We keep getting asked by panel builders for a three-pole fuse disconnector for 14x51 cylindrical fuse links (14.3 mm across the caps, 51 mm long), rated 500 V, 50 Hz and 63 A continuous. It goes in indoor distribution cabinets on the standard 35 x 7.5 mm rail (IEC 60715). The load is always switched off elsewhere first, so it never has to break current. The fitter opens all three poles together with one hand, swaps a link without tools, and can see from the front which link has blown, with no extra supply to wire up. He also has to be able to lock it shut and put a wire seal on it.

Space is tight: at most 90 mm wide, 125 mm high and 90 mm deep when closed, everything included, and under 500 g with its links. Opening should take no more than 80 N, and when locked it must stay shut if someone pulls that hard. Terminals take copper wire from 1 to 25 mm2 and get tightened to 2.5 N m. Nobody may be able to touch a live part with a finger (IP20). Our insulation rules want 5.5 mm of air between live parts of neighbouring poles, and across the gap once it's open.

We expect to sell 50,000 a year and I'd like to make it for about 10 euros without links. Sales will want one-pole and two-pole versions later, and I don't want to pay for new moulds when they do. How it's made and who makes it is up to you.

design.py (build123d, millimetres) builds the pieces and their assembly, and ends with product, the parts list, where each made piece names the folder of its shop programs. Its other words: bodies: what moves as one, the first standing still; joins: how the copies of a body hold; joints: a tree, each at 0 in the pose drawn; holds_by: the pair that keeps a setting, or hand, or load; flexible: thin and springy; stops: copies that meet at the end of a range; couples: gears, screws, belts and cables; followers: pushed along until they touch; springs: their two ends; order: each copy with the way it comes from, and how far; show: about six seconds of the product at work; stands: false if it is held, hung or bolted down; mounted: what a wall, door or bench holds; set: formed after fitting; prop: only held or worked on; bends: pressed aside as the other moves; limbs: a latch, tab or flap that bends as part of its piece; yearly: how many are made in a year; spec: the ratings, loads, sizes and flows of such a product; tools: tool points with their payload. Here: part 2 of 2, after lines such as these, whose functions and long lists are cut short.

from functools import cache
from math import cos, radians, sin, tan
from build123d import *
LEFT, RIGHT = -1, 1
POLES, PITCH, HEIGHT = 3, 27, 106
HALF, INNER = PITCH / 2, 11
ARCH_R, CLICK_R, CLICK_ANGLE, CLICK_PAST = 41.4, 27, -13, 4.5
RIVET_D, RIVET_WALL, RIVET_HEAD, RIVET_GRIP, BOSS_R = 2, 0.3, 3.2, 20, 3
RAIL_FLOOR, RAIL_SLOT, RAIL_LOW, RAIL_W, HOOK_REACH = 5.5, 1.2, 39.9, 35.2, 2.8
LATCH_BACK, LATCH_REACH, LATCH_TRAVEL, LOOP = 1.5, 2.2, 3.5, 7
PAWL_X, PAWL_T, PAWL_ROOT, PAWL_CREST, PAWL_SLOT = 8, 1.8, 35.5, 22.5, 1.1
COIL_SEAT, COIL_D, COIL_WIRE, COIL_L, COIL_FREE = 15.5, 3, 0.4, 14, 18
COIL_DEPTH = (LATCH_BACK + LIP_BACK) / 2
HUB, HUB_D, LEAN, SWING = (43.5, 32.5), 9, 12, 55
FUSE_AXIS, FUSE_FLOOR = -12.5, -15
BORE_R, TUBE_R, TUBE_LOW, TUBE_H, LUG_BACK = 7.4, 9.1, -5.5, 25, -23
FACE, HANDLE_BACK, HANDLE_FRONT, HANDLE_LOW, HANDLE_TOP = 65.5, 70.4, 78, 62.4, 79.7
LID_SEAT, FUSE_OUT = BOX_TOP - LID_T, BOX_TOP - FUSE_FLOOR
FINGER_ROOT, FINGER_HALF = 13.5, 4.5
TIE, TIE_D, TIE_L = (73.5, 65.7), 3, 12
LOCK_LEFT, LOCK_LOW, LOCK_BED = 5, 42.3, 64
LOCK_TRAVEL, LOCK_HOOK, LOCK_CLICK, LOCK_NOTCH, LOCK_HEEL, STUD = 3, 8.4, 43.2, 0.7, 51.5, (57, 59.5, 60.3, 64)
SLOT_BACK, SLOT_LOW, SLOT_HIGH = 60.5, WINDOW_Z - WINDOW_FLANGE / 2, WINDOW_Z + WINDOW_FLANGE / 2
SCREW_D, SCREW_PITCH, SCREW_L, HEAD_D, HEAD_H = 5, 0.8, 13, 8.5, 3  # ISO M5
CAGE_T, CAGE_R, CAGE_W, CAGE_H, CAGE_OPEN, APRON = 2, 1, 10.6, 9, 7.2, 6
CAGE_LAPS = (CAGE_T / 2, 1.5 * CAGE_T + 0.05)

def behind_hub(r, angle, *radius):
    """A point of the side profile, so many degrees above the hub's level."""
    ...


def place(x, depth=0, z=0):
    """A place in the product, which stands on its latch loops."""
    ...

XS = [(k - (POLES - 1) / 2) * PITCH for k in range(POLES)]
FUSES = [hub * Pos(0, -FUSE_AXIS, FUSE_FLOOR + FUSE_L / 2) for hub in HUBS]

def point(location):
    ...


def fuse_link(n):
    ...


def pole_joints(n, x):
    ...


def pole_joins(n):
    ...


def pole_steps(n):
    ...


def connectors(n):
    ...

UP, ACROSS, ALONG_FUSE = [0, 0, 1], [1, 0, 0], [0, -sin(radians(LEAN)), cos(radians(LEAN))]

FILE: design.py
EACH, GAPS, ENDS = range(1, POLES + 1), range(1, POLES), range(1, 2 * POLES + 1)
PAWLS = [("left pawl", LEFT, "Base"), ("right pawl", RIGHT, "Cover")]
GREY, FUSE = "#d6d7d9 plastic", "fuse 14x51 gG 63 A 500 V"
product = {
    "name": "Three-pole 14x51 fuse disconnector",
    "yearly": 50000,
    "pieces": {
        "Base": {"folder": "base", "material": "PA6 V0", "finish": GREY},
        "Cover": {"folder": "cover", "material": "PA6 V0", "finish": GREY},
        "Carrier": {"folder": "carrier", "material": "PA6-GF30 V0", "finish": "#deddd2 plastic"},
        "Carrier insert": {"folder": "lid", "material": "PA6 V0", "finish": "#c9d1d7 plastic"},
        "Window": {"folder": "window", "material": "PC V0", "finish": "#7a0c12 plastic"},
        "Lock slider": {"folder": "lock", "material": "PA6 V0", "finish": "#fbb010 plastic"},
        "Rail latch": {"folder": "latch", "material": "acetal (POM)", "finish": GREY},
        "Pole connector": {"folder": "connector", "material": "PA6 V0", "finish": GREY},
        "Upper clip": {"folder": "upper_clip", "material": "copper ETP", "finish": "silver"},
        "Lower clip": {"folder": "lower_clip", "material": "copper ETP", "finish": "silver"},
        "Clip spring": {"folder": "clip_spring", "material": "stainless spring steel 301", "finish": "stainless steel", "flexible": True},
        "Terminal cage": {"folder": "cage", "material": "steel DC01", "finish": "zinc steel",
                          "threads": [{"male": False, "d": SCREW_D, "pitch": SCREW_PITCH, "from": [0, 0, 0], "to": [0, -CAGE_LAPS[1] - CAGE_T / 2, 0]}]},
        "Terminal screw": {"bought": f"terminal screw M{SCREW_D}x{SCREW_L} 8.8, pan head with slot and Pozidriv 2", "material": "bolt steel 23MnB4", "finish": "zinc steel",
                           "threads": [{"male": True, "d": SCREW_D, "pitch": SCREW_PITCH, "from": [0, 0, -SCREW_L], "to": [0, 0, -1.5 * SCREW_PITCH]}]},
        "Upper lamp contact": {"folder": "upper_leaf", "material": "phosphor bronze", "finish": "tin", "flexible": True},
        "Lower lamp contact": {"folder": "lower_leaf", "material": "phosphor bronze", "finish": "tin", "flexible": True},
        "Latch spring": {"folder": "latch_spring", "material": "stainless steel 304", "finish": "stainless steel"},
        "Neon lamp": {"bought": "neon glow lamp 4x10 with wire leads, 90 V 0.08 W", "material": "glass", "finish": "clear", "grams": 0.2},
        "Resistor": {"bought": "metal oxide film resistor 470 kohm 500 V 1 W, axial leads", "finish": "#7f9aa8 paint", "grams": 0.3},
        "Rivet": {"bought": f"tubular rivet DIN 7340 A {RIVET_D}x{RIVET_WALL}x{RIVET_GRIP + 2}", "material": "brass C260", "finish": "brass", "set": True},
        "Tie pin": {"bought": f"grooved pin ISO 8740 {TIE_D}x{TIE_L}", "material": "free-cutting steel 11SMnPb30", "finish": "zinc steel", "grams": 0.7},
        "Fuse link": {"bought": FUSE, "material": "steatite", "finish": "white ceramic", "grams": 15.5, "prop": True},
        "Fuse link cap": {"bought": FUSE, "material": "copper", "finish": "silver", "grams": 2.5, "prop": True},
    },
    "bodies": {
        "frame": ["Base-1"],
        "carriers": [f"{name}-{n}" for n in EACH for name in ("Carrier", "Carrier insert", "Window", "Upper lamp contact", "Lower lamp contact", "Neon lamp", "Resistor")]
        + [f"Tie pin-{n}" for n in GAPS],
        **{f"{body} {n}": [f"{name}-{n}"] for n in EACH for body, name in (("lock", "Lock slider"), ("latch", "Rail latch"))},
        **{f"fuse {n}": fuse_link(n) for n in EACH},
        **{f"{body} {k}": [f"Terminal {body}-{k}"] for k in ENDS for body in ("screw", "cage")},
    },
    "joins": [join for n in EACH for join in pole_joins(n)]
    + [[f"Tie pin-{n}", f"Carrier-{m}", "press"] for n in GAPS for m in (n, n + 1)]
    + [[c, half, "snap"] for n in GAPS for c in connectors(n) for half in (f"Cover-{n}", f"Base-{n + 1}")],
    "joints": [{"name": "tilt", "type": "hinge", "on": "frame", "moves": "carriers", "at": point(place(0, *HUB)), "axis": ACROSS, "range": [0, SWING], "holds_by": ["Carrier-1", "Base-1"]}]
    + [joint for n, x in zip(EACH, XS) for joint in pole_joints(n, x)],
    "stops": [{"joint": "tilt", "at": end, "between": ["Carrier-1", "Base-1"]} for end in (0, SWING)]
    + [{"joint": f"lock {n}", "at": end, "between": [f"Lock slider-{n}", f"Carrier-{n}"]} for n in EACH for end in (0, LOCK_TRAVEL)]
    + [{"joint": f"latch {n}", "at": end, "between": [f"Rail latch-{n}", f"Base-{n}"]} for n in EACH for end in (0, LATCH_TRAVEL)]
    + [{"joint": f"fuse {n}", "at": 0, "between": [fuse_link(n)[1], f"Carrier-{n}"]} for n in EACH]
    + [{"joint": f"cage {k}", "at": end, "between": [f"Terminal cage-{k}", f"{'Upper' if k % 2 else 'Lower'} clip-{(k + 1) // 2}"]} for k in ENDS for end in (0, CAGE_OPEN)],
    "couples": [{"follows": f"cage {k}", "drive": f"screw {k}", "ratio": SCREW_PITCH / 360, "between": [f"Terminal cage-{k}", f"Terminal screw-{k}"]} for k in ENDS],
    "limbs": [{"name": f"finger {n}", "of": f"Carrier-{n}", "box": [[-FINGER_HALF - 1, TUBE_R - FUSE_AXIS + 0.15, FUSE_FLOOR], [FINGER_HALF + 1, CLICK_R, -0.5]],
               "at": point(place(XS[n - 1], *behind_hub(25, FINGER_ROOT))), "axis": [-1, 0, 0], "range": [0, 4]} for n in EACH]
    + [{"name": f"click {n}", "of": f"Lock slider-{n}", "box": [[LOCK_HOOK - 1, 0.5 - LOCK_BED, LOCK_LOW - 1], [INNER, 1 - SLOT_BACK, SLOT_LOW - 0.4]],
        "at": point(place(XS[n - 1] + LOCK_HOOK + 1, SLOT_BACK + 0.6, SLOT_LOW - 0.4)), "axis": ACROSS, "range": [0, 5.5]} for n in EACH]
    + [{"name": f"{pawl} {n}", "of": f"Rail latch-{n}", "box": [[side * (PAWL_X + 1.3) - 1.8, -RAIL_FLOOR, PAWL_CREST - 2], [side * (PAWL_X + 1.3) + 1.8, 0, PAWL_ROOT - 0.6]],
        "at": point(place(XS[n - 1] + side * (PAWL_X + PAWL_T / 2), COIL_DEPTH, PAWL_ROOT)), "axis": [0, side, 0], "range": [0, 3.5]} for n in EACH for pawl, side, _ in PAWLS],
    "followers": [{"joint": f"{limb} {n}", "between": [f"{limb} {n}", f"{cam}-{n}"], "toward": -1} for n in EACH for limb, *_, cam in [("finger", "Base"), ("click", "Carrier")] + PAWLS],
    "bends": [[f"{leaf} lamp contact-{n}", cap] for n in EACH for leaf, cap in zip(("Lower", "Upper"), fuse_link(n)[1:])],
    "springs": [{"copy": f"Latch spring-{n}", "from": ["frame", point(place(x, COIL_DEPTH, COIL_SEAT))], "to": [f"latch {n}", point(place(x, COIL_DEPTH, COIL_SEAT + COIL_L))]} for n, x in zip(EACH, XS)],
    "order": [step for n in EACH for step in pole_steps(n)] + [{"put": ["@pole 1"]}]
    + [{"put": names, "from": ACROSS, "travel": 20} for n in GAPS for names in (connectors(n), [f"Tie pin-{n}"], [f"@pole {n + 1}"])],
    "show": [{"light": True, "seconds": 0.7}, {"light": False, "seconds": 0.1}, {"move": {"tilt": SWING}, "seconds": 1.3}, {"move": {"fuse 2": FUSE_OUT}, "seconds": 1}, {"move": {"fuse 2": 0}, "seconds": 1},
             {"move": {"tilt": 0}, "seconds": 1.3}, {"move": {f"lock {n}": LOCK_TRAVEL for n in EACH}, "seconds": 0.6}],
    "stands": False,
    "mounted": [f"Base-{n}" for n in EACH],
    # The mass includes three links of 20.5 g
    "spec": {"size": [POLES * PITCH, HANDLE_FRONT, HEIGHT + LOOP], "grams": 433, "volts": 500, "amps": 63, "hz": 50, "ka": 50, "watts_lost": POLES * 5, "ip": 20,
             "mates": [[f"Base-{n}", "DIN foot"] for n in EACH]
             + [[f"Upper clip-{n}", "holder 14x51", point(middle), ALONG_FUSE] for n, middle in zip(EACH, FUSES)],
             "loads": [{"joint": "tilt", "newtons": 80}, {"joint": "screw 1", "newton_metres": 2.5}],
             "swap": {"pull": [0, -sin(radians(LEAN + SWING)), cos(radians(LEAN + SWING))], "grip": "Fuse link-1", "release": "tilt", "live": False, "tools": False}},
}
